A toy brand that sells online needs a hand-sized astronaut aircraft that squirts water from its nose and pops out its wings. It is for children from five up, who play with it in the garden and the bath and push it along on its wheels. One finger movement must open the wings, light the nose and start the water, which then keeps coming without pumping. Parcels get dropped, and a toy that arrives broken or leaks in its first week comes back at the brand's cost.

The brand already sells the refill bottle, and a rechargeable pack with a charging lead that plugs into the pack itself. The toy must take both. The maker is a toy firm with moulding, a tool room, printing, welding and hand assembly. Its regular suppliers cover castings, pressings, turned parts, springs, rubber, electronics and packaging.

| Target or limit | Value |
|---|---|
| Yearly volume | 100,000 |
| Factory cost | 6 US dollars |
| Size, wings folded, no bottle | 180 × 155 × 160 mm at most |
| Mass, dry | 300 g at most |
| Bottle | 60 ml, 70 g full; 22-410 neck, 21.9 mm over the thread, 3.175 mm pitch |
| Water pressure, peak | 2.4 bar |
| Throw | at least 2.5 m |
| One bottle lasts | at least 50 s |
| Pack | 3.7 V, 500 mAh, 14.5 × 52 mm, keyed 2 mm plug |
| Play on one charge | at least 45 min |
| Life | 300 bottles |
| Pull on astronaut, wheels or wings | 50 N |
| Drop onto a hard floor | 1 m, still works |
| Safety | EN 71-1, EN IEC 62115; pack reached only with a tool |

The designer's answer:

## What 60 ml and 2.4 bar allow

At 2.4 bar water leaves at √(2 × 240,000 / 1000) = 21.9 m/s. A 0.8 mm jet (0.50 mm²) then passes 11 ml/s. A steady jet would empty the bottle in 5.5 s and take 2.6 W as water power alone. The pack holds 1.85 Wh, so 45 minutes of play leaves 2.5 W for everything. The water must come in short shots.

| Way to drive the water | At the brief's limits | Verdict |
|---|---|---|
| Finger trigger | The child pumps every shot | Fails the brief |
| Steady pump, 0.8 mm jet | Bottle gone in 5.5 s | Fails |
| Steady pump, finer jet | 1.2 ml/s needs a 0.26 mm hole, which grit blocks | Rejected |
| Piston on a crank, 85 turns a minute | 0.63 ml in half a turn leaves at 3.6 m/s: 0.06 bar | Fails |
| Piston drawn by a motor, fired by a spring | Full pressure in each shot | Chosen |

## Spring, bore and shot

An 8 mm bore and a 12.6 mm stroke give 50.3 mm² × 12.6 mm = 0.63 ml, or 95 shots a bottle. The spring is 0.7 mm wire, 7 mm across, with 17 active coils. It pushes 9.6 N at home and 15.8 N drawn. That is 3.1 bar when drawn; about 3.7 N of estimated seal drag leaves 2.4 bar, falling to 1.2 bar by the end of the shot.

One O-ring seals the piston. Two duckbill valves in a cemented cover steer the water, and a third lets air into the bottle.

A shot without water ends on a rubber pad with an estimated 93 N. The piston's lug takes it 3.3 mm above its root: 307 N·mm on a 7 × 3.5 mm section is 21 MPa. That leaves out the notch at the lug's foot, repeated blows and the 4 mm wide rack that carries the lug, so whether acetal lasts isn't shown; all three must be worked out before release.

## Motor and gears

A toothed sector pulls a rack on the piston, then runs out of teeth and lets go. Its pitch radius is 5.6 mm, so the draw ends at (15.8 + 3.7) N × 5.6 mm = 109 mN·m.

- **Motor:** a 130-size brushed motor gives 2.85 mN·m stalled on the pack's 1.5 A.
- **Two spur stages (25.6:1):** about 63 mN·m even when stalled. Too little.
- **Three stages (9:48, 10:48, 10:48, or 123:1):** 280 mN·m at 80% efficiency, 2.6 times the need.

The draw exceeds the motor's continuous 68 mN·m at the sector, but lasts only about 140° of each turn. The effective load is 92 × √(140/360) = 57 mN·m.

The wheels turn on 2 mm steel pins held at both ends. On the sector's pin, 29 N at the middle of a 17.2 mm span would give 160 MPa, which is light for steel. Acetal and nylon alternate through the train, so no gear runs on its own material.

## Wings on the same finger

Driving the wings by motor would need a second gear train. Instead, a torsion spring opens each wing by 45° with 19 falling to 10 mN·m, and a latch holds it folded.

The control is a lever that rocks 7° and moves 3.6 mm at the knob. Its fork, 17.7 mm from the pivot, moves the slide switch 2.2 mm, which starts the motor and the lamps. Whether their light gets through the 1.6 mm red nose cap is to be tried; if not, the cap needs a clearer plastic or a window. Ramps on the control's foot turn both latches about 10°. Each latch holds its wing's tooth by 1.1 mm and clears it by about as much. The latches are nearly balanced against knocks from front or rear; a knock from the side could still free a wing, and is to be tested.

## Splitting and filling the hull

A left and right split would put the wing posts and latch pins across the mould's draw, each needing a side core. I split the hull level. These features then stand along the draw, the wing slots open at the seam, and the vents have upright walls. That serves the cost aim directly.

The pump and gears form one unit in their own gearbox, which can be tested before it goes into the hull. The bottle socket sits in the tail, with one straight hose over the gearbox to the pump. The pack lies in the belly, its centre 32 mm below the seam, where it helps the toy stand.

## Keeping water from the electrics

The pack's door is a plug with an O-ring, held by two captive screws. The slide switch breaks the pack's own line, so a wet board cannot start the motor. A resettable fuse holds 0.6 A and trips at 1.2 A. Both boards are varnished, and drains in the belly let leaks out. There is no controller, which also saves cost.

Four pairs of 26 AWG leads join the pack, switch board, motor and lamps. The upper hull carries no lead or hose, so it goes on as a lid.

## Pieces

At 100,000 a year, moulds pay for themselves on every plastic piece.

| Pieces | Material | Process and what it asks |
|---|---|---|
| Hull shells, battery door | ABS | Moulded; 1.6 mm hull walls |
| Nose cap, cockpit rim, thruster caps, wings, missile tops, control | ABS | Moulded in red, so no paint |
| Torso, arms, helmet halves, face, hubs | ABS | Moulded; hollow |
| Gearbox halves, cylinder, valve cover, nozzle | ABS | Moulded; the pump's pieces take solvent cement |
| Pinion, second gear, piston, spring guide, latches | Acetal | Moulded; slides well |
| First gear, sector gear | PA6 | Moulded; tough teeth |
| Socket, pickup head, tail wheel | PP | Moulded; low ridges strip off the core |
| Tyres | TPE | Moulded; stretched onto the hubs |
| Gasket; stop pad | Silicone; NBR | Die-cut from sheet |
| Main and latch springs; wing springs | Stainless 304; 301 | Coiled |
| Axle, tail pin | Stainless 304 | Cut and chamfered |
| Boards | FR4 | Etched, populated, varnished |

Bought in: motor, pack, plugs and sockets, switch, valves, O-rings, hoses, gear pins, screws, clips, inserts and the pickup's steel ball.

## Building and opening it

1. Build the pump, then lay it in the left gearbox half with the motor, control and gears. Close it, and add the switch board, hose and socket.
2. Fit the wheels and latches to the lower hull, then the left wing, gearbox, right wing, wing springs and thruster caps.
3. Screw the astronaut to the cockpit rim and the rim to the upper hull.
4. Close the hull with four screws from below and snap on the nose cap.
5. Add the pickup, pack and door.

The child's parent opens only the door. The hull is not meant to be reopened: the nose cap ties its halves together, and its catches have square backs that must be forced.

## Check against the brief

| Target | Verdict |
|---|---|
| 100,000 a year | Met: moulded, die-cut, coiled and bought pieces almost throughout |
| Cost | Not costed: pieces, moulds and assembly must still be priced against 6 dollars; the level split, absent controller and a socket thread without an unscrewing core serve it |
| Size | Met: 162 × 138 × 145 mm |
| Mass | Met: 235 g estimated; adding up the pieces gives about 250 g |
| Bottle neck | Met: the socket's thread has the neck's 3.175 mm pitch, and its 22.1 mm bore clears the neck's 21.9 mm |
| 2.4 bar | To be tested; depends on seal drag |
| Throw | To be tested; 3 to 5 m estimated |
| Bottle lasts 50 s | Met: 67 s at 85 shots a minute, about 57 s on a fresh 4.2 V pack |
| Pack | Met: 52 × 14.5 mm in a bay of 55.4 × 25 mm, with a keyed 2 mm socket; unplugged for charging |
| 45 min play | Met: 1.85 Wh / 1.6 W = 69 min |
| 300 bottles | To be tested: 28,500 shots, watching for leaks from the first |
| 50 N pull | To be tested |
| 1 m drop | To be tested, bare and in its parcel, whose packaging is still to be designed |
| Safety | Tool-only access met; use in the bath and the pickup's hold missed; the rest to be tested |

A trade-off I accept:

- The control must go back before the wings are pushed home by hand.

Four faults I don't accept, all still in the model below:

- With one tail wheel and a full bottle, the toy tips sideways at an estimated 6°. It needs two tail wheels, set well apart.
- A jammed pump can load the small gear teeth beyond acetal's strength before the fuse trips. The train needs stronger teeth or a clutch that slips first, and jams need their own test.
- The hull has open vents, and the motor and switch are not sealed, so the toy takes splashes but must not be dunked in the bath. Before release the electrics must be made watertight, and the toy tested under water. Still to be worked out are seals for the motor's shaft and the switch's lever, and how to keep water from the boards, the plugs and the pack's socket, which opens into the hull.
- The pickup is only pushed onto its hose and will come off well below 50 N. A child could swallow it, so before release the pickup and its hose must be made to hold 50 N, and tested. A tighter grip is not enough: the hose has only 3.9 mm² of silicone, which at an estimated 8 MPa tears at 31 N. Still to be worked out is a tie from the socket to the pickup that takes the pull, lets the water past and leaves the pickup free to swing.

design.py (build123d, millimetres) builds the pieces and their assembly, and ends with product, the parts list, where each made piece names the folder of its shop programs. Its other words: bodies: what moves as one, the first standing still; joins: how the copies of a body hold; joints: a tree, each at 0 in the pose drawn; stops: copies that meet at the end of a range; loops: pins that close a linkage; couples: gears, screws, belts and cables; followers: pushed along until they touch; rolls: how it runs on the floor; springs: their two ends; cables: drawn only; order: each copy with the way it comes from, and how far; show: about six seconds of the product at work; along: threaded on before the wire is fixed; yearly: how many are made in a year; spec: the ratings, loads, sizes and flows of such a product; drives: what moves each axis; tools: tool points with their payload. Part 1 of 3:

FILE: design.py
"""Astronaut aircraft squirt toy: a spring-piston water pump in an egg-shaped hull with pop-out wings."""

import math
from functools import cache

from build123d import *


# The hull's frame: x rearward, y across, z up from the main seam. The toy stands nose-up.
TILT, SEAM_HEIGHT = 4, 56.7
WALL, THIN, RIB, DRAFT, GAP = 1.6, 1.5, 1.1, 0.7, 0.1
SCREW_D, SCREW_HEAD, PILOT, CLEARANCE, BOSS, WELL = 2.2, 4.2, 1.8, 2.4, 4.4, 4.8
PIN_D, PIN_TIGHT, PIN_LOOSE, GEAR_BORE, PINION_BORE, LEAD_IN = 2, 1.97, 2.15, 2.1, 1.98, 0.4

# Hull: (x, radius) from the nose's face to the tail
HULL_LINE = [(4.8, 21.5), (9, 28.2), (14.5, 33.9), (25.5, 40.1), (42, 43.4), (68, 44.3), (92, 42.6), (111.6, 37), (122, 30.7), (133, 17)]
BELLY_LINE = [*HULL_LINE[:-3], (111.6, 36.3), (122, 28.8), (132.6, 12.5)]  # the lower hull draws in sooner
NOSE_X, NOSE_CROWN, TAIL_X = 3.4, (3.8, 11), 133.5
NOSE_EDGE = [(15, -46), (16.6, -31, 20), (23.4, -0.6, 20), (25.3, 7.3, 5), (20.4, 15, 3), (23.3, 29, 30), (26.6, 46)]  # (x, z)
PANEL_LINE = [(34.8, 45), (38.6, 33.3), (42.1, 25.2), (45.5, 17.1), (48.2, 8), (50.3, -1)]  # (x, z)
REAR_PANEL = [(106, 39.8), (114.6, 32.9), (119.1, 26.2), (126, 17.5), (136, 17.5), (124, 42)]  # (x, y)
VENT_W = 1.5
UPPER_VENTS = [(26.2, 35.2, 30.7), (25, 37.5, 25.1), (23.7, 40.2, 17.3), (120.8, 126.7, 17)]  # (from x, to x, z)
LOWER_VENTS = [(67.9, 77.8, -20.2), (82.7, 93, -20.2), (71.5, 89.3, -24.7), (67.9, 77.8, -28.2), (82.7, 93, -28.2)]
UPPER_SCOOP, LOWER_SCOOPS = (117.2, 131, 8.8, 1), [(26.6, 47, -6.2, 0.45), (24.8, 33.4, -12.3, 0.7)]  # (from x, to x, z, depth)
CHIN_W = 2.2
CHIN_SLOTS = [((21, 31.2), (19.5, 22.6)), ((26, 31), (24, 22.4)), ((19.2, 18.4), (19.2, 2.2)), ((23.8, 18.2), (23.8, 2.2))]  # (x, y) of both ends
LIP_X, LIP_H, LIP_STEP = (27, 40), 1, 0.8
BAND_LINE, BAND_H = [(66.5, 45.9), (85, 45.6), (100, 43.6), (111, 40.5), (119, 36.3), (127, 28), (132.2, 18)], 5.8  # (x, y)
SLOT_END, SLOT_H = 108.4, {1: 3.4, -1: 4.2}  # above and below the seam
HULL_SCREWS = [(46, 37.6), (123.5, 32)]
WELL_D = 7.4
DRAIN, DRAIN_D = (90, 18), 2
NOSE_TABS, TAB_W, TAB_T, TAB_END, CATCH_X, CATCH_T, CATCH_H = [(29, -9), (16, 26)], 7, 1.6, 35, 32.5, 2, 0.7  # (y, z) where each snaps on its catch

# Cockpit: the collar's plan (x, y), and how far it is drawn in at each height (z, inset)
COLLAR_PLAN = [(39.8, 0), (42, 14.5), (48.3, 25.3), (57, 30.9), (68, 33.6), (83, 34), (94, 31), (101, 25.2), (105.5, 17.6), (108.2, 9), (109, 0)]
COLLAR_LEVELS = [(20, -0.6), (30, 0.1), (38, 1.1), (43, 2.3), (46, 3.4)]
CROWN_LEVELS = [(38, 1.1), (42, 2), (45, 3.2), (47.3, 5.8), (48.8, 10), (49.6, 16)]
COLLAR_TOP, COLLAR_BLEND, DECK_END = 45, 2, 57.5
COLLAR_DIP = [(64.5, COLLAR_TOP, 18), (82.5, 36.9, 9), (92.6, COLLAR_TOP, 4)]  # (x, z, radius)
RIM_NOTCH = [(70.5, 51.6), (81.4, 38.9, 4.6), (91, 51.6)]
TUB_X, TUB_R, TUB_FLOOR, TUB_WALL, LOBE_R, LOBE_Y = 81.7, 21.2, 35, 1.2, 6.8, 22.4
RIM_SCREW, CUP_Z, TUB_SCREW, TUB_BOTTOM = (53, 12), 40, (96, 19), TUB_FLOOR - TUB_WALL

# Tail
SOCKET_Z, TAIL_R, TAIL_FROM, TAIL_END, TAIL_CHAMFER, MOUTH_D = 23.3, 18, 100, 141.5, 2.6, 23
TAIL_SEAM, TAIL_GROOVE, BEZEL_BOTTOM, APRON_BOTTOM = (132.8, 133.7), 127.4, 8.5, -11
FIN = (118, 134.8, 4.4, 48)  # from x, to x, width, top
CONTROL_X, KNOB, KNOB_Y, KNOB_TOP, WINDOW, FLANGE_Z = 113, (4.1, 4.3), 1.5, 45.4, (4.7, 7.8), (35.7, 36.9)
THRUSTER_Y, THRUSTER_END, THRUSTER_GROOVE, CAP_NECK, CAP_FLAT = 32, 135.3, 132.4, 14.6, 6.6
THRUSTER_LINE = [(114.6, 2.5), (117.4, 7), (122, 9.6), (128, 10.3), (THRUSTER_END, 10.4)]
THRUSTER_RIBS, THRUSTER_RIB_R = {"top": 120.5, "side": 123.8, "bottom": 127.2}, 11.5
BUMP, BUMP_R = (120.4, 17, -17.8), 8.5

# Wheels
WHEEL_X, WHEEL_R, TYRE_Y, TYRE_W, HUB_R, HUB_SEAT_R, TYRE_LIP, END_PLAY, AXLE_L = 38.6, 14.5, 27.5, 7.2, 10.5, 9.4, 1.4, 0.2, 68
TAIL_WHEEL_X, TAIL_WHEEL_R, TAIL_WHEEL_W, TAIL_PIN_L = 112.2, 7, 4, 10
FORK = [(-32, 108, 9, 7.2), (-39, 110, 6.7, 6.7), (-43, 111.7, 4.7, 6.1), (-45.2, 112.2, 3.1, 5.2), (-46.1, 112.3, 1.6, 4)]  # (z, x, half length, half width)
WHEEL_Z, TAIL_WHEEL_Z = ((r - SEAM_HEIGHT + x * math.sin(math.radians(TILT))) / math.cos(math.radians(TILT)) for x, r in ((WHEEL_X, WHEEL_R), (TAIL_WHEEL_X, TAIL_WHEEL_R)))

# Pilot: the helmet's sizes count from the middle of the head
HEAD, HELMET_R, HEAD_WIDER, BROW, FACE_R, HELMET_BOTTOM, HELMET_WALL = (82.2, 0, 69.6), 24.9, 1.5, 1.2, 24.6, -19.4, 2
VISOR = [(-19, 25.3), (-7, 6.3), (-9.4, 0), (-7.3, -5.8), (-24, -21.5)]  # (x, z) of the opening's edge
BROW_BAND = (4, 0.4)  # width, and how far it stands forward
EAR_R, EAR_Y, PORT_Z, PORT_D, NECK, NECK_FLANGE = 8.1, 27.8, -9.7, 7.4, (14, 16), (17, 19)
TORSO = [(TUB_FLOOR, 16.6, 19.4), (39, 16.35, 19.15), (43, 16, 18.8), (46.2, 15.1, 17.9), (47.8, 13, 15.6)]  # (z, half depth, half width)
TORSO_X, TORSO_SCREW_Y, SHOULDER_Y, SHOULDER_Z, ARM_X, PEG_D = 83.6, 13, 19.3, 44, 81.4, 3
ARM = [(0, 6.2, 8.5), (3, 6.1, 8.1), (6, 5.4, 6.7), (8.3, 4, 4.5), (9.4, 2.2, 2.3)]  # (outward, half depth, half height)

# Missiles count from their screw
MISSILE, MISSILE_TOE, MISSILE_R, MISSILE_RIB_R, MISSILE_FIN_R = (82.2, 56.6, -1.2), 2.5, 9.2, 11.1, 12.9
MISSILE_NOSE = [(-30.9, 0), (-30.2, 2.9), (-28, 5.5), (-22.8, 8.2), (-17.4, 9.1)]
MISSILE_RIB, MISSILE_FIN, MISSILE_END, MISSILE_PEGS = (-13.9, 11), (11.8, 26), 30.4, (-19, 19)
MISSILE_PANELS = [(10.6, 21.4, 3, 5.3), (13.4, 19, 6.3, 7.9)]  # (from x, to x, from y, to y) of a sunk frame round a raised pad
PIVOT, PIVOT_D, WING_HUB, WING_T, WING_SWING, WING_OVERTRAVEL, HUB_TOP, KEEPER = (56, 35), 3.8, 6.4, 2.8, 45, 0.6, 3, (76, 38)
ARM_EDGES, KNEE, NOTCH_R, WING_R, TOOTH_R, TOOTH_AT, BULKHEAD_X = (-14, -50), 18.5, 17.6, 50, 52, -11, 95
STOP_AT, STOP_R, STOP_T, STOP_Z = -32, (21.5, 27), 3, -7.2  # the lug under each wing that stops it open
COIL_R, COIL_WIRE, COIL_PITCH, COIL_TURNS, COIL_LEG, COIL_HEADING, COIL_PRELOAD, WING_PEG_D, PEG_TOP = 3.8, 0.6, 0.7, 4, 10, -55, 90, 2.4, 5.5

# Latches and control. A wing pulls 3.7 degrees inside its latch's pivot, and so draws the latch further in
LATCH_PIVOT, LATCH_PIN, LATCH_BITE, LATCH_SWING, LATCH_NOSE, LATCH_NOSE_R = (103.2, 12.6), 3.6, 1.1, 10, (103.9, 4.4), 1
LATCH_Z, LATCH_TAIL_Y, LATCH_STOP_X, LATCH_SPRING_X = (MISSILE[2] - WING_T, MISSILE[2]), (11.2, 14), 115, 120
LATCH_SPRING = dict(wire=0.3, outer=4.4, active_coils=13, free_length=16.5, fitted_length=12)
CONTROL_Z, CONTROL_T, CONTROL_PIN, CONTROL_SWING, CAM_Z, CAM_RISE, CAM_ANGLE = 16.3, 2.4, 3, 7, (-5, -2), 1.4, 40

# Pump and gears
PUMP_Z, BORE, BARREL_D, HEAD_X, BARREL_END, STROKE = 10, 8, 11, (40, 42), 61.5, 12.6
OUTLET_Z, TRANSFER_Z, INLET_Z, COVER_T, TOWER_H, TOWER_R, PORT, LAND_H = 7.2, 13, SOCKET_Z, 1.6, 8, 3.4, 1.6, 1
VALVE_FLANGE, VALVE_D, VALVE_L = (4.6, 0.8), 3, 4.2
PICKUP_HOSE, FEED_HOSE = (3, 2), (4, 2.5)  # outside, bore
NOZZLE_X, NOZZLE_TIP, NOZZLE_SPIGOT, JET_D = NOSE_CROWN[0], 3, (3.5, 4), 0.8
PICKUP_BARB, FEED_BARB, PICKUP_BORE, FEED_BORE, BARB_RIDGE, BARB_L = 2.75, 3.25, 1.3, 1.4, 0.05, 5  # the ridge is low enough to strip out of the mould
RING_SECTION, GROOVE_D = 2, 4.5  # O-ring 4.5 x 2 in silicone grease: squeezed 12% at home and 7% when drawn
MODULE, BACKLASH, PINION_SHIFT, MOTOR_TEETH, PINION_TEETH, WHEEL_TEETH = 0.5, 0.08, 0.3, 9, 10, 48
SECTOR_MODULE, SECTOR_BLANK, SECTOR_SHIFT, SECTOR_TEETH, BUTTRESS = 0.8, 14, 0.2, 4, 30
SECTOR_X, GEAR_ANGLES, GEAR_W, SLEEVE_D, GEAR_PIN_L, SECTOR_REST = 74, (216, 180, 187), 3, 3.8, 24, 215
RACK_W, RACK_ROOT, FIRST_FLANK, FIRST_TOOTH, RACK_RELIEF, PISTON_X, SEAT_X = 4, 8.1, -1.2, 3, 0.2, 43.5, (73.5, 77)
SECTOR_Y, SECOND_Y, FIRST_Y, MOTOR_Y = 4.2, 7.6, 11, 5.8  # where each large wheel begins; the motor's face
MOTOR_D, MOTOR_FLATS, MOTOR_L, MOTOR_BOSS, MOTOR_TAG = 20.1, 15.1, 25, (6.1, 1.6), 6.6
CASE_LEFT, CASE_RIGHT, CASE_FRONT, CASE_END, CASE_TOP, CASE_BOTTOM, CASE_STEP, CASE_SHOULDER = -7, 15, 14.5, 115.5, 18, -20, 0.5, 1.7
RAIL_Z, RAIL_Y, PAD, PAD_BACK, GUSSET, GUIDE_X, GUIDE_FLANGE, GUIDE_D = 15.4, 4.1, (3, 7.6, 3.6), 2.5, (16, 0.8, 1.5), 107, 9, 5  # the gusset: length, height, radius
CASE_SCREWS, CASE_EARS, EAR_Z = [(22, -9), (77, -15.8), (64.5, 15.6), (100, 3.2)], [(58, -12.5), (78.5, 20.5)], (-16, -14.2)
MAIN_SPRING = dict(wire=0.7, outer=7, active_coils=17, free_length=49.5, fitted_length=GUIDE_X - SEAT_X[1])  # 9.6 N at home, 15.8 N drawn

# Electrics and their seats
BAY, BAY_W, BAY_CORNER, BAY_ROOF, CELL_D, CELL_L, CELL_Y = (44.8, 100.2), 25, 4.5, -24.6, 14.5, 52, 3.2
GLAND_Z, MOUTH_STEP, MOUTH_DRAFT, DOOR_RING = (-36.6, -34.6), 1.05, 4, (47, 1.5)  # the door's O-ring is squeezed 18%
DOOR_SCREWS, DOOR_SEAT, DOOR_GRIP, INSERT, NECK_RING, PLUG_AT, PLUG = [(52, -7.6), (93, -7.6)], -32.5, 7, (3, 4), (1.5, 1), (85, -7.6), (6, 4.5)
CAPTIVE_D, CAPTIVE_L, CAPTIVE_HEAD, CLIP, CLIP_Z = 2, 10, (4, 1.6), (4, 0.4), -37
SWITCH, SWITCH_LEVER, SWITCH_TRAVEL, SWITCH_PITCH, SWITCH_HOLE, SWITCH_AT = (12.7, 6.6, 6.4), (3.9, 3, 5), 2.2, 4.7, 1.6, (104.6, -17.7, 11.5)
BOARD, BOARD_T, BOARD_SCREWS, SOCKETS_X, SOCKETS_Z, SOCKET_PITCH = (78, 110.5, 2.5, 20.5), 1.6, [(81.5, 11.5), (99.7, 16.8)], 88.5, (5.5, 11.5, 17.5), 2
BOARD_Y, SWITCH_PINS_X = SWITCH_AT[1] + SWITCH[1] / 2 + BOARD_T, SWITCH_AT[0] - 1.2
LIGHT_X, LIGHT_Z, LIGHT_H, TONGUE_H, LIGHT_PADS = 18, -7.5, 12, 8.6, [(-15.5, 1.6), (-15.5, -1.6)]

# The socket takes a 22-410 bottle neck, which meets the gasket 13 mm below the tail's face
NECK_D, NECK_CREST, NECK_PITCH, THREAD_FROM, THREAD_LUGS, LUG_ARC = 22.2, 20.1, 3.175, 7.5, 3, 60
SOCKET_D, SOCKET_X, SOCKET_KEY, KEY_TAB, VENT_Z, CRADLE_TOP, SOCKET_RIB_Y = 25.2, (124.8, 127.2, 139.4), 13.5, (5.7, 15.8), 5.2, 26, 4.5
GASKET_D, GASKET_T, SPIGOT_H = (21, 15), 1.5, 1
PICKUP, PICKUP_DROOP, PICKUP_YAW, PICKUP_D, STEM_L, BALL_D, BALL_SEAT = (155.6, -4.5, 16), 33, -18, 10.6, 7.8, 7, 1.5

X, Y, Z = Vector(1, 0, 0), Vector(0, 1, 0), Vector(0, 0, 1)
CUT, KEEP = Mode.SUBTRACT, Mode.INTERSECT
SIDES = (1, -1)


def polar(centre, radius, angle):
    return centre[0] + radius * math.cos(math.radians(angle)), centre[1] + radius * math.sin(math.radians(angle))


def inward(points, inset):
    """The points of a smooth curve, moved to its right by inset."""
    curve = Edge.make_spline([Vector(p) for p in points])
    return [(u + inset * t.Y, v - inset * t.X) for u, v in points for t in [curve.tangent_at(Vector(u, v))]]


def outline(points, plane=Plane.XY):
    """A closed sketch. (u, v) is a corner, (u, v, r) a rounded one; a list is a smooth run, and an arc if it has three points."""
    runs = [p if isinstance(p, list) else [p[:2]] for p in points]
    with BuildSketch(plane) as sketch:
        with BuildLine():
            for run, following in zip(runs, runs[1:] + runs[:1]):
                if len(run) > 1:
                    (ThreePointArc if len(run) == 3 else Spline)(*run)
                if math.dist(run[-1], following[0]) > 1e-6:
                    Line(run[-1], following[0])
        make_face()
        for u, v, radius in (p for p in points if isinstance(p, tuple) and len(p) == 3):
            fillet(sketch.vertices().sort_by_distance((u, v, 0))[0], radius)
    return sketch.sketch


def oblong(u0, u1, v0, v1, radius=0):
    return [(u, v, radius) if radius else (u, v) for u, v in ((u0, v0), (u1, v0), (u1, v1), (u0, v1))]


def level(z):
    return Plane.XY.offset(z)


def side_plane(y):
    """Sketches in (x, z); lengths count toward -y."""
    return Plane.XZ.offset(-y)


def cross_plane(x):
    """Sketches in (y, z); lengths count toward +x."""
    return Plane.YZ.offset(x)


def prism(points, plane, length, draft=0):
    """An outline drawn out from its plane; a positive draft narrows it."""
    with BuildPart() as part:
        extrude(outline(points, plane), abs(length), dir=plane.z_dir * math.copysign(1, length), taper=draft)
    return part.part


def across(points, half_width=80):
    """An (x, z) outline, drawn right across the hull."""
    return prism(points, side_plane(half_width), 2 * half_width)


def brick(x0, x1, y0, y1, z0, z1):
    return Solid.make_box(x1 - x0, y1 - y0, z1 - z0, Plane((x0, y0, z0)))


def post(at, way, d, length, draft=0):
    """A round post or hole, d across where it starts; a positive draft widens it along its way."""
    plane = Plane(at, z_dir=way)
    return Solid.make_cone(d / 2, d / 2 + length * math.tan(math.radians(draft)), length, plane) if draft else Solid.make_cylinder(d / 2, length, plane)


def pilot(at, way, depth):
    """The tapered hole in which a screw forms its thread."""
    return post(at, way, PILOT, depth, -0.5)


def lead_in(at, way, d):
    """The chamfer in the mouth of a hole."""
    return post(at, way, d + 2 * LEAD_IN, LEAD_IN + 0.2, -45)


def spigot(at, way, d, length, draft=0.5):
    """A post that is chamfered at its free end, where it starts."""
    r = d / 2
    return turned([(0, 0), (0, r - LEAD_IN), (2 * LEAD_IN, r), (length, r + length * math.tan(math.radians(draft))), (length, 0)], at, way, Y if abs(way.Y) < 0.5 else X)


def web(x0, x1, y0, y1, z, length):
    """An upright rib from its free edge at z, which thickens toward its root."""
    return prism(oblong(x0, x1, y0, y1), level(z), length, -0.5)


def turned(points, at=(0, 0, 0), way=Z, seam=X):
    """A body of revolution from (along, radius) points."""
    with BuildPart() as part:
        revolve(outline(points, Plane(at, x_dir=way, z_dir=way.cross(seam))), Axis(at, way))
    return part.part


def lofted(sketches, ruled=False):
    with BuildPart() as part:
        loft(sketches, ruled=ruled)
    return part.part


def oval(plane, u, v, half_u, half_v):
    with BuildSketch(plane) as sketch:
        with Locations((u, v)):
            Ellipse(half_u, half_v)
    return sketch.sketch


def strake(points, plane, width, edge):
    """A rib or fin from its side view, with rounded edges."""
    with BuildPart() as part:
        extrude(outline(points, plane), width / 2, both=True)
        fillet([e for f in part.faces().filter_by(plane) for e in f.edges()], edge)
    return part.part


def pair(*solids):
    """Each solid and its mirror image on the other side."""
    return [s for solid in solids for s in (solid, solid.mirror(Plane.XZ))]


# The skin. Each form takes an inset: 0 is the outside, WALL the room within.
@cache
def egg(inset=0, seam=-1):
    """The upper hull's form, or with seam 1 the lower hull's."""
    line = inward(BELLY_LINE if seam > 0 else HULL_LINE, inset)
    face = [(NOSE_X + inset, 0), (NOSE_CROWN[0] + inset, NOSE_CROWN[1]), line[0]]
    return turned([face, line, (TAIL_X - inset, 0)], way=X, seam=Z * seam)


def flank(x, z):
    """The hull's half width at x and z."""
    line = Edge.make_spline([Vector(p) for p in HULL_LINE])
    return math.sqrt(line.intersect(Plane.YZ.offset(x))[0].Y ** 2 - z**2)


def vent(x0, x1, z, depth=VENT_W / 2, reach=9):
    """A slot that follows the flank at height z and is drawn along z. With no reach toward the seam it is a blind scoop."""
    way = math.copysign(1, z)
    path = Edge.make_three_point_arc(*[(x, flank(x, z) + VENT_W / 2 - depth) for x in (x0, (x0 + x1) / 2, x1)])
    ends = []
    for height, width in ((z - way * reach, VENT_W - 0.025 * reach), (z + way * 8, VENT_W + 0.2)):
        with BuildSketch(level(height)) as end:
            SlotArc(path, width)
        ends.append(end.sketch)
    return lofted(ends, ruled=True)


def chin_slots():
    slots = []
    for a, b in CHIN_SLOTS:
        with BuildPart() as slot:
            with BuildSketch(level(-42)):
                SlotCenterPoint(((a[0] + b[0]) / 2, (a[1] + b[1]) / 2), a, CHIN_W + 0.3)
            extrude(amount=26, taper=DRAFT)
        slots.append(slot.part)
    return pair(*slots)


def ahead_of_edge(shift=0):
    """All that lies ahead of the nose cap's edge."""
    return across([(-40, -46), *[(p[0] + shift, *p[1:]) for p in NOSE_EDGE], (-40, 46)])


def above_collar(shift=0):
    """All that lies above the seam between the collar and the cockpit rim."""
    z = COLLAR_TOP + shift
    return across([(36, z), *[(x, height + shift, r) for x, height, r in COLLAR_DIP], (110, z), (110, 70), (36, 70)])


def collar(levels, inset=0, drop=0):
    front, rear, wide = COLLAR_PLAN[0][0], COLLAR_PLAN[-1][0], max(y for _, y in COLLAR_PLAN)
    ring, middle, sections = COLLAR_PLAN[::-1] + [(x, -y) for x, y in COLLAR_PLAN[1:-1]], (front + rear) / 2, []
    for z, drawn_in in levels:
        along, athwart = 1 - (drawn_in + inset) / (rear - middle), 1 - (drawn_in + inset) / wide
        with BuildSketch(level(z - drop)) as section:
            with BuildLine():
                Spline([(middle + (x - middle) * along, y * athwart) for x, y in ring], periodic=True)
            make_face()
        sections.append(section.sketch)
    return lofted(sections)


def band(inset, way):
    """The belt along the seam, above it (way 1) or below it (-1)."""
    height, sections = BAND_H - (BAND_H - SLOT_H[way]) * inset / WALL, []
    for z in (-1, height):
        line = inward(BAND_LINE, inset + 0.05 * z)
        line[0] = (line[0][0] + inset + 0.05 * z, line[0][1])
        sections.append(outline([line, [(x, -y) for x, y in line[::-1]]], level(way * z)))
    return lofted(sections, ruled=True)


def wing_slots():
    x, low, high = BAND_LINE[0][0] + WALL + 0.2, -SLOT_H[-1], SLOT_H[1]
    return pair(prism([(x, low), (SLOT_END, low), (SLOT_END, high, 3), (x, high, 0.8)], side_plane(50), 16))


def thrusters(inset, way):
    line = inward(THRUSTER_LINE, inset)
    line[-1] = (THRUSTER_END - inset - 0.2, line[-1][1])
    return pair(turned([(line[0][0] - 0.5, 0), line, (THRUSTER_END - inset + 0.2, 0)], (0, THRUSTER_Y, 0), X, Z * -way))


def thruster_trim(way):
    """The groove round each thruster, and its ribs."""
    r, at = THRUSTER_LINE[-1][1], (0, THRUSTER_Y, 0)
    groove = turned([(THRUSTER_GROOVE - 0.5, r + 0.3), (THRUSTER_GROOVE, r - 0.4), (THRUSTER_GROOVE + 0.8, r - 0.4), (THRUSTER_GROOVE + 1.3, r + 0.3)], at, X, Z * -way)
    starts = [(THRUSTER_RIBS["top" if way > 0 else "bottom"], Z * way), (THRUSTER_RIBS["side"], Y), (THRUSTER_RIBS["bottom"] + 1, -Y)]
    ribs = [strake(oblong(x, THRUSTER_END - 0.3, 7, THRUSTER_RIB_R, 1.1), Plane(at, x_dir=X, z_dir=X.cross(out)), 2.2, 0.8) for x, out in starts]
    return pair(groove), pair(*ribs)


def tail_end(inset):
    """All that lies behind the tail's face, which leans away from the socket's middle for draft."""
    x = TAIL_END - inset
    return across([(x - 0.6, SOCKET_Z - 30), (x, SOCKET_Z), (x - 0.6, SOCKET_Z + 30), (160, SOCKET_Z + 30), (160, SOCKET_Z - 30)])


def arch(x, r):
    return outline([(-r - 0.5, -1), [(-r, SOCKET_Z), (0, SOCKET_Z + r), (r, SOCKET_Z)], (r + 0.5, -1)], cross_plane(x))


def tail_housing(inset):
    r, x = TAIL_R - inset, TAIL_END - TAIL_CHAMFER - inset / 2
    return lofted([arch(TAIL_FROM + inset, r), arch(x, r), arch(x + 3, r - 3)], ruled=True).cut(tail_end(inset))


def bezel(inset):
    """The lower half of the tail's bezel."""
    x, sections = TAIL_END - TAIL_CHAMFER - inset / 2, []
    for at, less in ((TAIL_SEAM[1] + 0.5 + inset * 0.6, inset), (x, inset), (x + 3, inset + 3)):
        r, z = TAIL_R - less, BEZEL_BOTTOM + less
        sections.append(outline([(-r, SOCKET_Z + inset), (0.5 - r, z, 6 - less), (r - 0.5, z, 6 - less), (r, SOCKET_Z + inset)], cross_plane(at)))
    return lofted(sections, ruled=True).cut(tail_end(inset))


def behind_seam(shift=0):
    """The part of the tail that belongs to the lower hull."""
    return across([(TAIL_SEAM[0] + shift + 0.2, -12), (TAIL_SEAM[0] + shift, 0), (TAIL_SEAM[1] + shift, SOCKET_Z), (170, SOCKET_Z), (170, -12)], TAIL_R + 1.5)


def upper_room(inset):
    deck = brick(30, DECK_END, -40, 40, COLLAR_TOP - inset, 60)
    return [egg(inset), collar(COLLAR_LEVELS, inset).cut(deck), tail_housing(inset), band(inset, 1), *thrusters(inset, 1)]


def cap_holes():
    return pair(post((THRUSTER_END - 3, THRUSTER_Y, 0), X, CAP_NECK + 2 * GAP, 6) & brick(0, 150, THRUSTER_Y - CAP_FLAT - GAP, THRUSTER_Y + CAP_FLAT + GAP, -9, 9))


def control_window(grow=0):
    x, y = WINDOW[0] / 2 + grow, WINDOW[1] / 2 + grow
    return oblong(CONTROL_X - x, CONTROL_X + x, -y, y, 0.6 + grow)


def window_funnel(grow=0):
    """Leads the knob into its window."""
    roof = SOCKET_Z + TAIL_R
    return lofted([outline(control_window(wider + grow), level(roof + z)) for wider, z in ((1.3, -2.8), (0, -1.2))], ruled=True)


def nose_catch(y, z):
    """A rib with a barb, over which a tab of the nose cap snaps."""
    way, x = math.copysign(1, z), CATCH_X - 3.2
    barb = [(x - 1, 1), (CATCH_X - 0.5, -CATCH_H), (CATCH_X, -CATCH_H), (CATCH_X, GAP), (TAB_END + 1, GAP), (TAB_END + 1, 25), (x - 1, 25)]
    return web(x, TAB_END, y - CATCH_T / 2, y + CATCH_T / 2, z - way, way * 25) & across([(u, z + way * v) for u, v in barb])


def tub_room(grow=0):
    return post((TUB_X, 0, TUB_BOTTOM - 5 * grow), Z, 2 * (TUB_R + TUB_WALL + GAP + grow), 14, 1)


def tub_cup():
    """Hangs on the collar's wall, and reaches under the cockpit's tub."""
    z, height = TUB_BOTTOM - THIN, COLLAR_TOP - TUB_BOTTOM + THIN - 0.3
    with BuildPart() as cup:
        add([post((*TUB_SCREW, z), Z, WELL + 2.4, height, 1), prism(oblong(0, 8, -RIB / 2, RIB / 2), level(z + 0.2), height - 0.4, -0.5).moved(Location(TUB_SCREW, 35))])
        add(collar(COLLAR_LEVELS, 0.8), mode=KEEP)
        add([tub_room(), post((*TUB_SCREW, TUB_BOTTOM), Z, WELL, 14, 1), post((*TUB_SCREW, z), Z, CLEARANCE, 3)], mode=CUT)
    return cup.part


def make_upper_hull():
    roof, (grooves, ribs) = SOCKET_Z + TAIL_R, thruster_trim(1)
    (x0, x1, fin_w, fin_top), (pivot_x, pivot_y) = FIN, PIVOT
    with BuildPart() as fin:
        add(prism(oblong(x0, x1, -fin_w / 2, fin_w / 2, 1.4), level(roof - 1), fin_top - roof + 1, 1.5))
        add(across([(x0 - 0.3, roof - 2), (x0 + 0.5, fin_top - GAP, 2), (x1 - 0.5, fin_top - GAP, 2.6), (x1 + 0.3, roof - 2)]), mode=KEEP)
    with BuildPart() as hull:
        add([egg(), collar(COLLAR_LEVELS)])
        fillet(hull.edges().sort_by(SortBy.LENGTH)[-1], COLLAR_BLEND)
        # panel line, sunk rear panels and their scoops
        add(across([PANEL_LINE, [(x + 0.5, z) for x, z in PANEL_LINE[::-1]]]).cut(egg(0.2)), mode=CUT)
        add(pair(prism(REAR_PANEL, level(2), 30).cut(egg(0.35))), mode=CUT)
        add(pair(vent(*UPPER_SCOOP, reach=0)), mode=CUT)
        # the collar's edge, tail housing, belt and thrusters
        add(above_collar(), mode=CUT)
        add(tail_housing(0))
        add(lofted([arch(TAIL_GROOVE, TAIL_R + 1), arch(TAIL_GROOVE + 1.3, TAIL_R + 1)]).cut(tail_housing(0.5), egg(0.3), brick(0, 150, -30, 30, -5, 14)), mode=CUT)
        add(band(0, 1))
        add(thrusters(0, 1))
        add(grooves, mode=CUT)
        add([*ribs, fin.part, lofted([outline(control_window(grow), level(roof + z)) for grow, z in ((1.1, -1.4), (0.8, 0.4))], ruled=True)])
        # hollow, and parted from the nose cap and the lower hull
        for room in upper_room(WALL):
            add(room, mode=CUT)
        add([brick(-10, 170, -60, 60, -60, 0), ahead_of_edge(), behind_seam()], mode=CUT)
        add([*wing_slots(), *cap_holes(), post((TAIL_SEAM[1] + 2, 0, SOCKET_Z), X, MOUTH_D, 9)], mode=CUT)
        add(pair(*[vent(*v) for v in UPPER_VENTS]), mode=CUT)
        add(egg(LIP_STEP - GAP) & brick(LIP_X[0] - 0.2, LIP_X[1] + 0.2, -50, 50, -1, LIP_H + GAP), mode=CUT)  # rebate
        # screw bosses and the sockets of the wing pivots
        within = egg(1)
        add(pair(post((*HULL_SCREWS[0], 0), Z, BOSS, 30, DRAFT) & within, post((*PIVOT, HUB_TOP + 0.2), Z, WING_HUB, 30, DRAFT) & within))
        add(pair(post((*HULL_SCREWS[1], 0), Z, BOSS, 9, DRAFT)))
        # ribs that keep the wings and their springs down, and the nose cap's catches
        keepers = [web(KEEPER[0] - RIB / 2, KEEPER[0] + RIB / 2, KEEPER[1], 46, MISSILE[2] + 0.25, 24), nose_catch(*NOSE_TABS[1])]
        keepers += [web(pivot_x - a, pivot_x + a, pivot_y - b, pivot_y + c, HUB_TOP + 0.2, 30) for a, b, c in ((RIB / 2, COIL_R + 1.2, 10), (COIL_R + 1.2, RIB / 2, RIB / 2))]
        add(pair(*[k & within for k in keepers]))
        add(pair(pilot((*HULL_SCREWS[0], 0), Z, 11), pilot((*HULL_SCREWS[1], 0), Z, 7.6)), mode=CUT)
        add(pair(post((*PIVOT, HUB_TOP), Z, PIVOT_D + GAP, 30, -0.5) & egg(WALL + 0.3), lead_in((*PIVOT, HUB_TOP + 0.2), Z, PIVOT_D + GAP)), mode=CUT)
        # cups for the cockpit rim's bosses
        add(pair(tub_cup()))
        add(pair(post((*RIM_SCREW, CUP_Z - THIN), Z, WELL + 2.4, COLLAR_TOP - CUP_Z + 1, 1)))
        add(pair(post((*RIM_SCREW, CUP_Z), Z, WELL, 6, 1), post((*RIM_SCREW, CUP_Z - 2), Z, CLEARANCE, 3)), mode=CUT)
        # the rib behind the socket's floor, which has a lead-in, and two that keep the socket down in its cradle
        x, z = SOCKET_X[0] - 0.3, SOCKET_Z + VENT_Z + 2.5
        add(web(x - RIB, x, -20, 20, z, 12) & tail_housing(1))
        add(pair(web(x - RIB / 2, SOCKET_X[1], SOCKET_RIB_Y - RIB / 2, SOCKET_RIB_Y + RIB / 2, SOCKET_Z + SOCKET_KEY + 2 * GAP, 4) & tail_housing(1)))
        add(across([(x - 0.6, z - GAP), (x + GAP, z - GAP), (x + GAP, z + 1.5)], 11), mode=CUT)
        add([prism(control_window(), level(roof - 3), 5), window_funnel(), prism(oblong(x0 + 2, x1 - 2, -1, 1), level(SOCKET_Z), fin_top - SOCKET_Z - 1.8, 0.5)], mode=CUT)
    return hull.part


def wheel_wells(inset):
    r, y = WHEEL_R + 0.8 + inset * 0.8, TYRE_Y - END_PLAY - inset
    well = prism([(WHEEL_X - r - 0.3, -52), [(WHEEL_X - r, WHEEL_Z), (WHEEL_X, WHEEL_Z + r), (WHEEL_X + r, WHEEL_Z)], (WHEEL_X + r + 0.3, -52)], side_plane(50), 30)
    return pair(well & prism([(y - 0.2, WHEEL_Z - 12), (y + 0.3, WHEEL_Z + 18), (52, WHEEL_Z + 18), (52, WHEEL_Z - 12)], cross_plane(15), 50))


def axle_trough(inset):
    r, y = 4.3 - inset, TYRE_Y - END_PLAY - inset * 1.6
    trough = across([(WHEEL_X - r - 0.4, -26), [(WHEEL_X - r, WHEEL_Z), (WHEEL_X, WHEEL_Z - r), (WHEEL_X + r, WHEEL_Z)], (WHEEL_X + r + 0.4, -26)])
    return trough & prism([(0.2 - y, WHEEL_Z - 12), (y - 0.2, WHEEL_Z - 12), (y + 0.3, WHEEL_Z + 18), (-y - 0.3, WHEEL_Z + 18)], cross_plane(15), 50)


def bay_plan(grow):
    return oblong(BAY[0] - grow, BAY[1] + grow, -BAY_W / 2 - grow, BAY_W / 2 + grow, BAY_CORNER + grow)


def bay(inset):
    """The cell's room. Its mouth is a step wider, and tapers to draw the door's O-ring in."""
    grow, z = inset * 0.9, GLAND_Z[1]
    return [prism(bay_plan(grow), level(z), BAY_ROOF + inset - z, DRAFT), prism(bay_plan(MOUTH_STEP + grow), level(z + inset), -13, -MOUTH_DRAFT)]


def skirt(inset):
    """The foot of the rear wall, below the seam."""
    w, x, z = TAIL_R - inset, TAIL_SEAM[0] + WALL - inset, APRON_BOTTOM + inset
    return prism([(-w - 0.5, 0), (-w, z, 3 - inset), (w, z, 3 - inset), (w + 0.5, 0)], cross_plane(112), 30) & across([(112, -14), (x - 0.35, -14), (x, 0), (112, 0)])


def belly(inset):
    """The egg with its wheel wells, axle trough, battery bay, skirt and rear blisters."""
    with BuildPart() as form:
        add(egg(inset, 1))
        add(wheel_wells(inset), mode=CUT)
        add([axle_trough(inset), skirt(inset)])
        add(bay(inset), mode=CUT)
        r = BUMP_R - inset
        add(pair(turned([(-BUMP[2] - 2, 0), (-BUMP[2] - 2, r + 0.3), [(0, r), polar((0, 0), r, 135), (-r, 0)]], BUMP, Z, -X)))
    return form.part


def lower_room(inset):
    return [belly(inset), band(inset, -1), *thrusters(inset, -1), bezel(inset)]


def wing_edge():
    """The right wing's inner edge: its heel on the hub, its knee, and its end below the tooth."""
    heel = polar(PIVOT, WING_HUB / 2, ARM_EDGES[1] - 90)
    return heel, polar(heel, KNEE, ARM_EDGES[1]), polar(PIVOT, WING_R, TOOTH_AT - 4.5)


def bulkhead():
    """Carries the gearbox's tail between two horns, and stops the wings just past where they latch."""
    _, (x0, y0), (x1, y1) = wing_edge()
    y = y0 + (y1 - y0) * (BULKHEAD_X - x0) / (x1 - x0) - math.radians(WING_OVERTRAVEL) * (BULKHEAD_X - PIVOT[0]) - 0.03
    left, right, floor, top = CASE_LEFT - THIN - GAP, CASE_RIGHT + THIN + GAP, CASE_STEP - THIN, CASE_STEP + 1
    notch = [(left, floor), (right, floor), (right, top - 1), (right + 0.8, top + GAP), (left - 0.8, top + GAP), (left, top - 1)]
    return web(BULKHEAD_X - 0.6, BULKHEAD_X + 0.6, -y, y, top, -46).cut(prism(notch, cross_plane(BULKHEAD_X - 3), 6))


def stop_face(angle, r0, r1, thickness):
    """The plan of a wing's open stop: a radial face, and the material behind it."""
    face = [polar(PIVOT, r, angle) for r in (r0, r1)]
    return face + [polar(p, thickness, angle + 90) for p in face[::-1]]


def latch_seat():
    """The right latch's pin, the ribs that it lies on, and its stop."""
    (x, y), z = LATCH_PIVOT, LATCH_Z[0] - GAP
    ribs = [web(BULKHEAD_X, LATCH_STOP_X, y - RIB / 2, y + RIB / 2, z, -38), web(x + 4.5, x + 4.5 + RIB, y - 3, y + 14, z, -38)]
    ribs += [web(LATCH_STOP_X - RIB / 2, LATCH_STOP_X + RIB / 2, y - 3, y + 4.5, LATCH_Z[1], -38).cut(brick(LATCH_STOP_X - 2, LATCH_STOP_X + 2, 0, LATCH_TAIL_Y[1], z, 0))]
    return [spigot((x, y, LATCH_Z[1]), -Z, LATCH_PIN, 40), *ribs]


def socket_cradle():
    """Stands on the floor and takes the socket's flange by its flats and its key; every edge that the flange meets has a lead-in."""
    x, flat, key, top, seat = SOCKET_X[0] - 0.3, SOCKET_KEY + 0.15, KEY_TAB[0] / 2 + 0.15, CRADLE_TOP, SOCKET_Z - SOCKET_KEY
    with BuildPart() as cradle:
        add(web(x - 1.2, x, -flat - 1.2, flat + 1.2, top, -52))
        add(pair(web(x - 1.2, SOCKET_X[1] + 1, flat, flat + 1.2, top, -52), web(x - 1, SOCKET_X[1] + 0.5, key + 0.05, key + 1.5, seat, -36)))
        add(lofted([outline(oblong(x + GAP - g, SOCKET_X[1] + 3, GAP - flat - g, flat - GAP + g), level(z)) for g, z in ((0, top - 2), (0.75, top + GAP))], ruled=True), mode=CUT)
        add(prism([(-key, seat - 1), (key, seat - 1), (key + 0.7, seat + GAP), (-key - 0.7, seat + GAP)], cross_plane(x + 0.2), 5), mode=CUT)
        add(prism([(-3.2, SOCKET_Z - 3.5, 2), (3.2, SOCKET_Z - 3.5, 2), (4.5, top + 1), (-4.5, top + 1)], cross_plane(x - 3), 4), mode=CUT)  # for the hose
    return cradle.part


def fork_slot():
    return web(TAIL_WHEEL_X - TAIL_WHEEL_R - 0.9, TAIL_WHEEL_X + TAIL_WHEEL_R - 0.8, -TAIL_WHEEL_W / 2 - 0.15, TAIL_WHEEL_W / 2 + 0.15, -28.5, -19)


def make_lower_hull():
    grooves, ribs = thruster_trim(-1)
    wing_z = MISSILE[2] - WING_T - GAP
    with BuildPart() as apron:  # the rear wall, which rises to the socket
        add(across([(TAIL_SEAM[0] + GAP, 0), (TAIL_SEAM[0] + WALL, 0), (TAIL_SEAM[1] + WALL, SOCKET_Z), (TAIL_SEAM[1] + GAP, SOCKET_Z)]))
        add(prism([(-TAIL_R, SOCKET_Z), (-TAIL_R - 0.5, 0), (TAIL_R + 0.5, 0), (TAIL_R, SOCKET_Z)], cross_plane(125), 15), mode=KEEP)
    with BuildPart() as hull:
        add(belly(0))
        add(pair(*[vent(*s, reach=0) for s in LOWER_SCOOPS]), mode=CUT)
        add(band(0, -1))
        add(thrusters(0, -1))
        add(grooves, mode=CUT)
        add([*ribs, lofted([oval(level(z), x, 0, a, b) for z, x, a, b in FORK]).cut(*bay(0.5))])
        add([brick(-10, 170, -60, 60, 0, 60), ahead_of_edge()], mode=CUT)
        add([apron.part, bezel(0)])
        add(egg(LIP_STEP, 1) & brick(*LIP_X, -50, 50, -1, LIP_H))  # lip
        for room in lower_room(WALL):
            add(room, mode=CUT)
        add([post((TAIL_SEAM[1] + 2, 0, SOCKET_Z), X, MOUTH_D, 9), post((TAIL_SEAM[0] - 1, 0, SOCKET_Z), X, SOCKET_D + 2 * GAP, SOCKET_X[2] - TAIL_SEAM[0] + 1.15)], mode=CUT)
        add([*wing_slots(), *cap_holes(), fork_slot()], mode=CUT)
        add([*pair(*[vent(*v) for v in LOWER_VENTS]), *chin_slots()], mode=CUT)
        # what stands on the floor: screw wells, wing pivots and stops, seats for the gearbox, the latches and the socket, and the nose cap's catches
        fittings = pair(post((*HULL_SCREWS[0], PEG_TOP), -Z, WELL_D - GAP, 36, 0.5), spigot((*PIVOT, HUB_TOP + 3.5), -Z, PIVOT_D - GAP, 40), *latch_seat(), nose_catch(*NOSE_TABS[0]))
        fittings += [*pair(prism(stop_face(STOP_AT + WING_SWING, STOP_R[0] + 2, STOP_R[1] - 0.3, 5), level(-SLOT_H[-1]), -12, -0.5)), bulkhead()]
        fittings += pair(*[web(PIVOT[0] - a, PIVOT[0] + a, PIVOT[1] - b, PIVOT[1] + c, wing_z, -36) for a, b, c in ((0.45, 8, 3.2), (3.2, 0.45, 0.45))])
        fittings += [*[post((x, y, EAR_Z[0]), -Z, BOSS, 26, 0.5) for x, y in CASE_EARS], web(BAY[0] + 2, BAY[0] + 2 + RIB, -6, 10, CASE_BOTTOM - THIN - GAP, -6)]
        within = belly(1)
        add([f & within for f in fittings])
        add(socket_cradle() & within.fuse(brick(110, 135, -20, 20, -5, 30)))
        add(pair(post((*HULL_SCREWS[1], 0), -Z, WELL_D, 9.5, 0.5) & thrusters(0.6, -1)[0]))
        add(pair(*[post((*at, -WALL), -Z, WELL, depth, 0.5) for at, depth in zip(HULL_SCREWS, (27, 10))]), mode=CUT)
        add(pair(*[post((*at, 1), -Z, CLEARANCE, 4) for at in HULL_SCREWS], post((*HULL_SCREWS[0], 0), Z, BOSS + 2 * GAP, PEG_TOP + 1, 1), lead_in((*HULL_SCREWS[0], PEG_TOP), -Z, BOSS + 4 * GAP)), mode=CUT)
        add([pilot((x, y, EAR_Z[0]), -Z, 7.2) for x, y in CASE_EARS], mode=CUT)
        # battery bay: bosses for the door's inserts, the cell's cradle, the plug's window with its curb, and the drains beside it
        add([post((x, y, DOOR_SEAT), Z, 2 * INSERT[0], BAY_ROOF - DOOR_SEAT + 0.5, DRAFT) for x, y in DOOR_SCREWS])
        add([post((x, y, DOOR_SEAT), Z, INSERT[0], BAY_ROOF - DOOR_SEAT - GAP, -0.5) for x, y in DOOR_SCREWS], mode=CUT)
        add([web(x - 0.45, x + 0.45, CELL_Y - CELL_D / 2 - 3, BAY_W / 2 + 0.5, BAY_ROOF - CELL_D / 2, CELL_D / 2 + 0.5).cut(cell_room()) for x in (60, 76)])
        with BuildSketch(level(BAY_ROOF + WALL)):
            with Locations(PLUG_AT):
                RectangleRounded(PLUG[0] + 5.4, PLUG[1] + 4.2, 2)
                RectangleRounded(PLUG[0] + 3.4, PLUG[1] + 2.2, 1, mode=CUT)
        extrude(amount=1.2)
        add([plug_window(), *pair(post((*DRAIN, -34), -Z, DRAIN_D, 10, 0.5))], mode=CUT)
        # bores of the axle and of the tail wheel's pin
        add([post((WHEEL_X, -30, WHEEL_Z), Y, PIN_LOOSE, 60), post((TAIL_WHEEL_X, 0.8 - TAIL_PIN_L / 2, TAIL_WHEEL_Z), Y, PIN_TIGHT, 12)], mode=CUT)
    return hull.part


def cell_room():
    return post((BAY[0], CELL_Y, BAY_ROOF - CELL_D / 2 - GAP), X, CELL_D + GAP, BAY[1] - BAY[0])


def plug_window():
    (x, y), (a, b) = PLUG_AT, PLUG
    return brick(x - a / 2 - 0.05, x + a / 2 + 0.05, y - b / 2 - 0.05, y + b / 2 + 0.05, BAY_ROOF - 1, BAY_ROOF + 3)


def door_well(x, y, grow=0):
    return post((x, y, DOOR_SEAT - DOOR_GRIP + grow), -Z, CAPTIVE_HEAD[0] + 0.5 + 2 * grow, 9, DRAFT)

def make_battery_door():
    """A plug with an O-ring round its spigot."""
    (z0, z1), r, c = GLAND_Z, WELL_D / 2 - 0.2, CLIP[0] / 2 + GAP
    with BuildPart() as door:
        add(prism(bay_plan(MOUTH_STEP), level(z0), -12, -MOUTH_DRAFT))
        add(prism(bay_plan(-GAP), level(z0), z1 - z0 + THIN, 0.5))
        chamfer(door.faces().sort_by(Axis.Z)[-1].edges(), 0.3)
        add(egg(0, 1), mode=KEEP)
        add(prism(bay_plan(-RIB), level(z1 + 2), -14, 0.5) & egg(WALL, 1), mode=CUT)
        fittings = [prism([(x - r, 0.7 - BAY_W / 2), [(x - r, y), (x, y + r), (x + r, y)], (x + r, 0.7 - BAY_W / 2)], level(DOOR_SEAT), -12, -DRAFT) for x, y in DOOR_SCREWS]
        fittings += [web(x - 0.5, x + 0.5, -2.5, BAY_W / 2 - 0.5, BAY_ROOF - CELL_D + 2, -9).cut(cell_room()) for x in (59, 72.5, 86)]
        add([f & egg(0.8, 1) for f in fittings])
        for x, y in DOOR_SCREWS:  # each screw's neck turns in an O-ring; a clip, pushed in through a slot, keeps it in the door
            mouth = [(c, r / 2), (r + 1, r / 2), (r + 1, r + 1), (-r - 1, r + 1), (-r - 1, r / 2), (-c, r / 2)]
            slot = prism([[(-c, 0), (0, -c), (c, 0)], *mouth], level(CLIP_Z), 6, -0.5).moved(Pos(x, y))
            add([slot, door_well(x, y), post((x, y, DOOR_SEAT - DOOR_GRIP), Z, NECK_RING[0] + 1.6 * NECK_RING[1], 1.3 * NECK_RING[1]), post((x, y, CLIP_Z), -Z, CAPTIVE_D + 2 * GAP, 4)], mode=CUT)
    return door.part


def tab_window(y, z, reach=0):
    """The opening in a tab of the nose cap; reach lengthens it away from the hull's axis."""
    way = math.copysign(1, z)
    return brick(CATCH_X - 2.7, CATCH_X + 0.05, y - CATCH_T / 2 - 0.15, y + CATCH_T / 2 + 0.15, *sorted((z - way * (TAB_T + 0.3), z + way * (0.3 + reach))))


def make_nose_cap():
    with BuildPart() as nose:
        add(egg())
        fillet(nose.edges().filter_by(GeomType.CIRCLE).sort_by(SortBy.LENGTH)[-1], 4)
        add(ahead_of_edge(-0.15), mode=KEEP)
        add(egg(WALL), mode=CUT)
        # four snap tabs, and the funnel that finds the nozzle's tip
        tabs = [prism(oblong(y - TAB_W / 2, y + TAB_W / 2, *sorted((z, z - math.copysign(TAB_T, z)))), cross_plane(TAB_END), -TAB_END, -0.5).cut(tab_window(y, z)) for y, z in NOSE_TABS]
        add([f & egg(0.8) for f in [*pair(*tabs), post((NOZZLE_X + 3.7, 0, OUTLET_Z), -X, NOZZLE_TIP + 4.6, 5, 1)]])
        r = NOZZLE_TIP / 2 + 0.2
        add(turned([(-2, 0), (-2, r), (2.2, r), (3.8, r + 1.3), (3.8, 0)], (NOZZLE_X, 0, OUTLET_Z), X, Z), mode=CUT)
    return nose.part


def tub(grow):
    """The cockpit's well, with a lobe for each arm."""
    r, y, z = LOBE_R + grow - 0.2, LOBE_Y, TUB_FLOOR - grow
    with BuildPart() as well:
        add(post((TUB_X, 0, z), Z, 2 * (TUB_R + grow - 0.2), 18, 1))
        add(prism([[(ARM_X - r, y), (ARM_X, y + r), (ARM_X + r, y)], [(ARM_X + r, -y), (ARM_X, -y - r), (ARM_X - r, -y)]], level(z), 18, -1))
    return well.part


def make_cockpit_rim():
    with BuildPart() as rim:
        add(collar(CROWN_LEVELS))
        add(above_collar(GAP), mode=KEEP)
        land = collar([(COLLAR_TOP - 1, 3.55), (COLLAR_TOP + 2, 3.8)])  # blunts the edge at both ends
        add([brick(x0, x1, -40, 40, COLLAR_TOP, COLLAR_TOP + 1).cut(land) for x0, x1 in ((36, 58), (96, 110))], mode=CUT)
        add(collar(CROWN_LEVELS, 1.3, 1.3), mode=CUT)
        within = collar(CROWN_LEVELS, 0.5, 0.5).fuse(brick(50, 110, -40, 40, 30, 38))
        add(tub(TUB_WALL) & within)
        add(tub(0), mode=CUT)
        add(across(RIM_NOTCH), mode=CUT)
        add(pair(post((*RIM_SCREW, CUP_Z), Z, BOSS, 10, DRAFT) & within, post((*TUB_SCREW, TUB_BOTTOM), Z, BOSS, 16, 0.5) & within))
        add(pair(pilot((*RIM_SCREW, CUP_Z), Z, 7.1), pilot((*TUB_SCREW, TUB_BOTTOM), Z, 11), post((TORSO_X, TORSO_SCREW_Y, TUB_FLOOR - 2), Z, CLEARANCE, 3)), mode=CUT)
    return rim.part


def make_thruster_cap():
    """Along z, from the thruster's end."""
    neck = CAP_NECK / 2
    with BuildPart() as cap:
        add(turned([(-3.2, 5.4), (-3.2, 8.4), (-WALL - 0.3, 8.4), (-WALL - 0.2, neck), (0.1, neck), (0.2, 10.3), (2.2, 10, 0.5), (2.8, 8.7), (6.2, 8, 0.6), (6.2, 0), (4.3, 0), (4.3, 5.2)]))
        with PolarLocations(0, 2):  # flats that key the neck
            add(brick(CAP_FLAT, 10, -8, 8, -4, 0.1), mode=CUT)
        with PolarLocations(0, 4):
            add(strake([(7, 0.2), (11.6, 0.2), (11.3, 4.2, 1.2), (9.2, 4.3), (8.9, 5.6, 0.5), (7, 5.6)], Plane.XZ, 1.9, 0.15))
        with PolarLocations(0, 4, 45):
            add(prism(oblong(7.2, 9.5, -2.2, 2.2, 0.4), level(2), 2.2, 12))
        with PolarLocations(0, 18):  # grille
            add(prism([(3.9, -0.45), (6.7, -0.85), (6.7, 0.85), (3.9, 0.45)], level(5.4), 1), mode=CUT)
    return cap.part


def lug_place(k):
    """The middle of a thread lug."""
    turn = k / THREAD_LUGS + LUG_ARC / 720
    return Location((0, 0, THREAD_FROM + NECK_PITCH * turn), (0, 0, 360 * turn))


def thread_window(k):
    """The opening in the socket's floor through which the underside of a thread lug is moulded. It lies outside the seal."""
    top, inner, outer = lug_place(k).position.Z, NECK_CREST / 2 - 0.05, NECK_D / 2 + 0.22
    with BuildPart() as window:
        revolve(outline([(inner - 0.12, -0.5), (outer + 0.12, -0.5), (outer, top), (inner, top)], Plane.XZ.rotated((0, 0, 360 * k / THREAD_LUGS - 1))), Axis.Z, LUG_ARC + 2)
    return window.part


def make_socket():
    """Along z, from the front of its floor; y is up."""
    floor, depth, crest, root = SOCKET_X[1] - SOCKET_X[0], SOCKET_X[2] - SOCKET_X[0], NECK_CREST / 2, NECK_D / 2 + 0.5
    with BuildPart() as lug:  # the thread is broken into three lugs that lean at its lead angle
        revolve(outline([(root, -1.2), (root, 1.2), (crest, 0.5), (crest, -0.5)], Plane.XZ.rotated((0, 0, -LUG_ARC / 2))), Axis.Z, LUG_ARC)
    lean = Rot(math.degrees(math.atan(NECK_PITCH / math.pi / NECK_D)), 0, 0)
    with BuildPart() as run:  # its last turn is so low that it strips off the core
        z, ridge = THREAD_FROM + NECK_PITCH, NECK_D / 2 - 0.05
        with BuildLine() as helix:
            Helix(NECK_PITCH, NECK_PITCH * 0.9, root, (0, 0, z))
        sweep(outline([(root, z - 1.1), (root, z + 1.1), (ridge, z + 0.5), (ridge, z - 0.5)], Plane.XZ), helix.line, is_frenet=True)
    with BuildPart() as socket:
        with BuildSketch():  # flange with four flats and a key
            Circle(SOCKET_KEY + 1.2)
            Rectangle(2 * SOCKET_KEY, 2 * SOCKET_KEY, mode=KEEP)
            Rectangle(*KEY_TAB, align=(Align.CENTER, Align.MAX))
        extrude(amount=floor)
        add(post((0, 0, floor), Z, SOCKET_D + 0.15, depth - floor, -0.9))
        add(turned([(floor, 0), (floor, NECK_D / 2 - 0.05), (depth - 0.4, NECK_D / 2 + 0.15), (depth + GAP, NECK_D / 2 + 0.5), (depth + GAP, 0)]), mode=CUT)
        add(run.part)
        add([thread_window(k) for k in range(THREAD_LUGS)], mode=CUT)
        add([lug.part.moved(lug_place(k) * lean) for k in range(THREAD_LUGS)])
        # the gasket's spigot, a barb on each side, and the air vent's seat
        add([post((0, 0, floor), Z, GASKET_D[1] * 1.03, SPIGOT_H), barb((0, 0, floor + SPIGOT_H), Z, PICKUP_BARB), barb((0, 0, 0), -Z, FEED_BARB)])
        add([post((0, 0, -BARB_L), Z, FEED_BORE + 0.2, BARB_L + floor + 0.5, -0.5), post((0, 0, floor), Z, PICKUP_BORE - 0.05, SPIGOT_H + BARB_L, 0.5)], mode=CUT)
        add([post((0, VENT_Z, 0), Z, VALVE_FLANGE[0] + GAP, 2 * VALVE_FLANGE[1]), post((0, VENT_Z, 0), Z, VALVE_D - 0.4, floor + SPIGOT_H)], mode=CUT)
    return socket.part


def barb(at, way, d, length=BARB_L):
    """A hose nipple with a ridge behind its tapered tip."""
    r, ridge = d / 2, length - 1.8
    return turned([(0, 0), (0, r + ridge * 0.01), (ridge, r), (ridge, r + BARB_RIDGE), (length - 0.8, r + 0.03), (length, r - 0.25), (length, 0)], at, way, Y)


def make_gasket():
    with BuildPart() as gasket:
        with BuildSketch():
            Circle(GASKET_D[0] / 2)
            Circle(GASKET_D[1] / 2, mode=CUT)
        extrude(amount=GASKET_T)
    return gasket.part


def make_pickup_head():
    """Along z, from the foot of its stem to its mouth."""
    r, seat = PICKUP_D / 2, BALL_D / 2 - 0.03
    with BuildPart() as head:
        lip = [(7.6, seat + 0.05), (6.9, seat - 0.16), (6.25, seat - 0.16), (5.8, seat + 0.01)]  # closes over the ball
        add(turned([(0, 0), [(0, r), (3, r - 0.1), (5.8, r - 0.35), (7.6, seat + 0.7)], *lip, (BALL_SEAT, seat - 0.035), (BALL_SEAT, 0)]))
        add(barb((0, 0, 0), -Z, PICKUP_BARB, STEM_L))
        add(post((0, 0, 2), -Z, PICKUP_BORE, STEM_L + 2), mode=CUT)
        add(prism(oblong(-0.9, 0.9, -seat - 0.5, seat + 0.5), level(BALL_SEAT / 2), 7.5, -DRAFT), mode=CUT)  # the water's way round and under the ball
        with PolarLocations(0, 2, 90):  # notches
            add(prism([(-0.9, 6.4), (0.9, 6.4), (1.6, 8), (-1.6, 8)], cross_plane(2), 5), mode=CUT)
    return head.part


def make_hub():
    """Along z, outward from the tyre's inner face."""
    w = TYRE_W
    with BuildPart() as hub:
        face = [(w - 1.2, HUB_SEAT_R), (w - 1.2, HUB_R), (w + 0.1, HUB_R, 0.5), (w + 0.1, 8.4, 1.5), (w - 0.5, 7.2), (w - 0.5, 6.8), (w + 0.7, 6.6, 0.7), (w + 1.2, 0)]
        back = [(w - 0.6, 0), (w - 0.6, PIN_TIGHT / 2), (0.4, PIN_TIGHT / 2), (0, PIN_TIGHT / 2 + 0.3), (0, 2.3), (w - 0.6, 2.4), (w - 0.8, 5.3), (w - 2, 5.5), (w - 2, HUB_SEAT_R - 1.5), (TYRE_LIP, HUB_SEAT_R - 1.4), (TYRE_LIP, HUB_SEAT_R - 0.1), (w - 4, HUB_SEAT_R)]
        add(turned(face + back))
    return hub.part


def make_tyre():
    w, seat = TYRE_W, HUB_SEAT_R * 0.975
    with BuildPart() as tyre:
        lip = [(TYRE_LIP, seat), (TYRE_LIP, seat - 0.55), (0.3, seat - 0.3)]  # hooks behind the hub's rim
        add(turned([*lip, (0.3, WHEEL_R, 1.6), (w, WHEEL_R, 1.6), (w, HUB_R), (w - 1.2, HUB_R), (w - 1.2, seat)]))
    return tyre.part


def dowel(length):
    with BuildPart() as pin:
        Cylinder(PIN_D / 2, length, align=(Align.CENTER, Align.CENTER, Align.MIN))
        chamfer(pin.edges().filter_by(GeomType.CIRCLE), 0.2)
    return pin.part


def make_axle():
    return dowel(AXLE_L)


def make_tail_pin():
    return dowel(TAIL_PIN_L)


def make_tail_wheel():
    half, r = TAIL_WHEEL_W / 2, TAIL_WHEEL_R
    dish = [(half, PIN_LOOSE / 2), (half, 2.2), (0.6, 2.3), (0.6, r - 1.7), (half, r - 1.6), (half, r - 0.1, 0.9)]
    with BuildPart() as wheel:
        add(turned([*dish, (0, r), *[(-p[0], *p[1:]) for p in dish[::-1]]]))
    return wheel.part


# The pilot. The helmet and the face count from the middle of the head.
def visor(grow=0):
    """The opening for the face, seen from the side."""
    top, upper, ear, lower, chin = [(x + grow * 1.3, z) for x, z in VISOR]
    return across([(-40, top[1]), top, [upper, ear, lower], chin, (-40, chin[1])])


def spheroid(r, way=-1):
    """The head is a little wider than it is high."""
    with BuildPart() as ball:
        with BuildSketch():
            Ellipse(r, r + HEAD_WIDER)
            Rectangle(30, 60, align=(Align.MIN if way < 0 else Align.MAX, Align.CENTER), mode=KEEP)
        revolve(axis=Axis.Y)
    return ball.part


def skull(inset, way):
    """The front (way -1) or rear (1) half of the helmet, flat below. The front stands forward as a brow."""
    bottom = HELMET_BOTTOM + inset
    forward = BROW * (1 - inset / HELMET_WALL) if way < 0 else 0.15 * inset  # the rear's inside has draft at the seam
    ball = spheroid(HELMET_R - inset, way).moved(Pos(-forward, 0, 0))
    return ball & across([(-way * inset, bottom), (way * 30, bottom + 0.4), (way * 30, 30), (-way * inset, 30)])
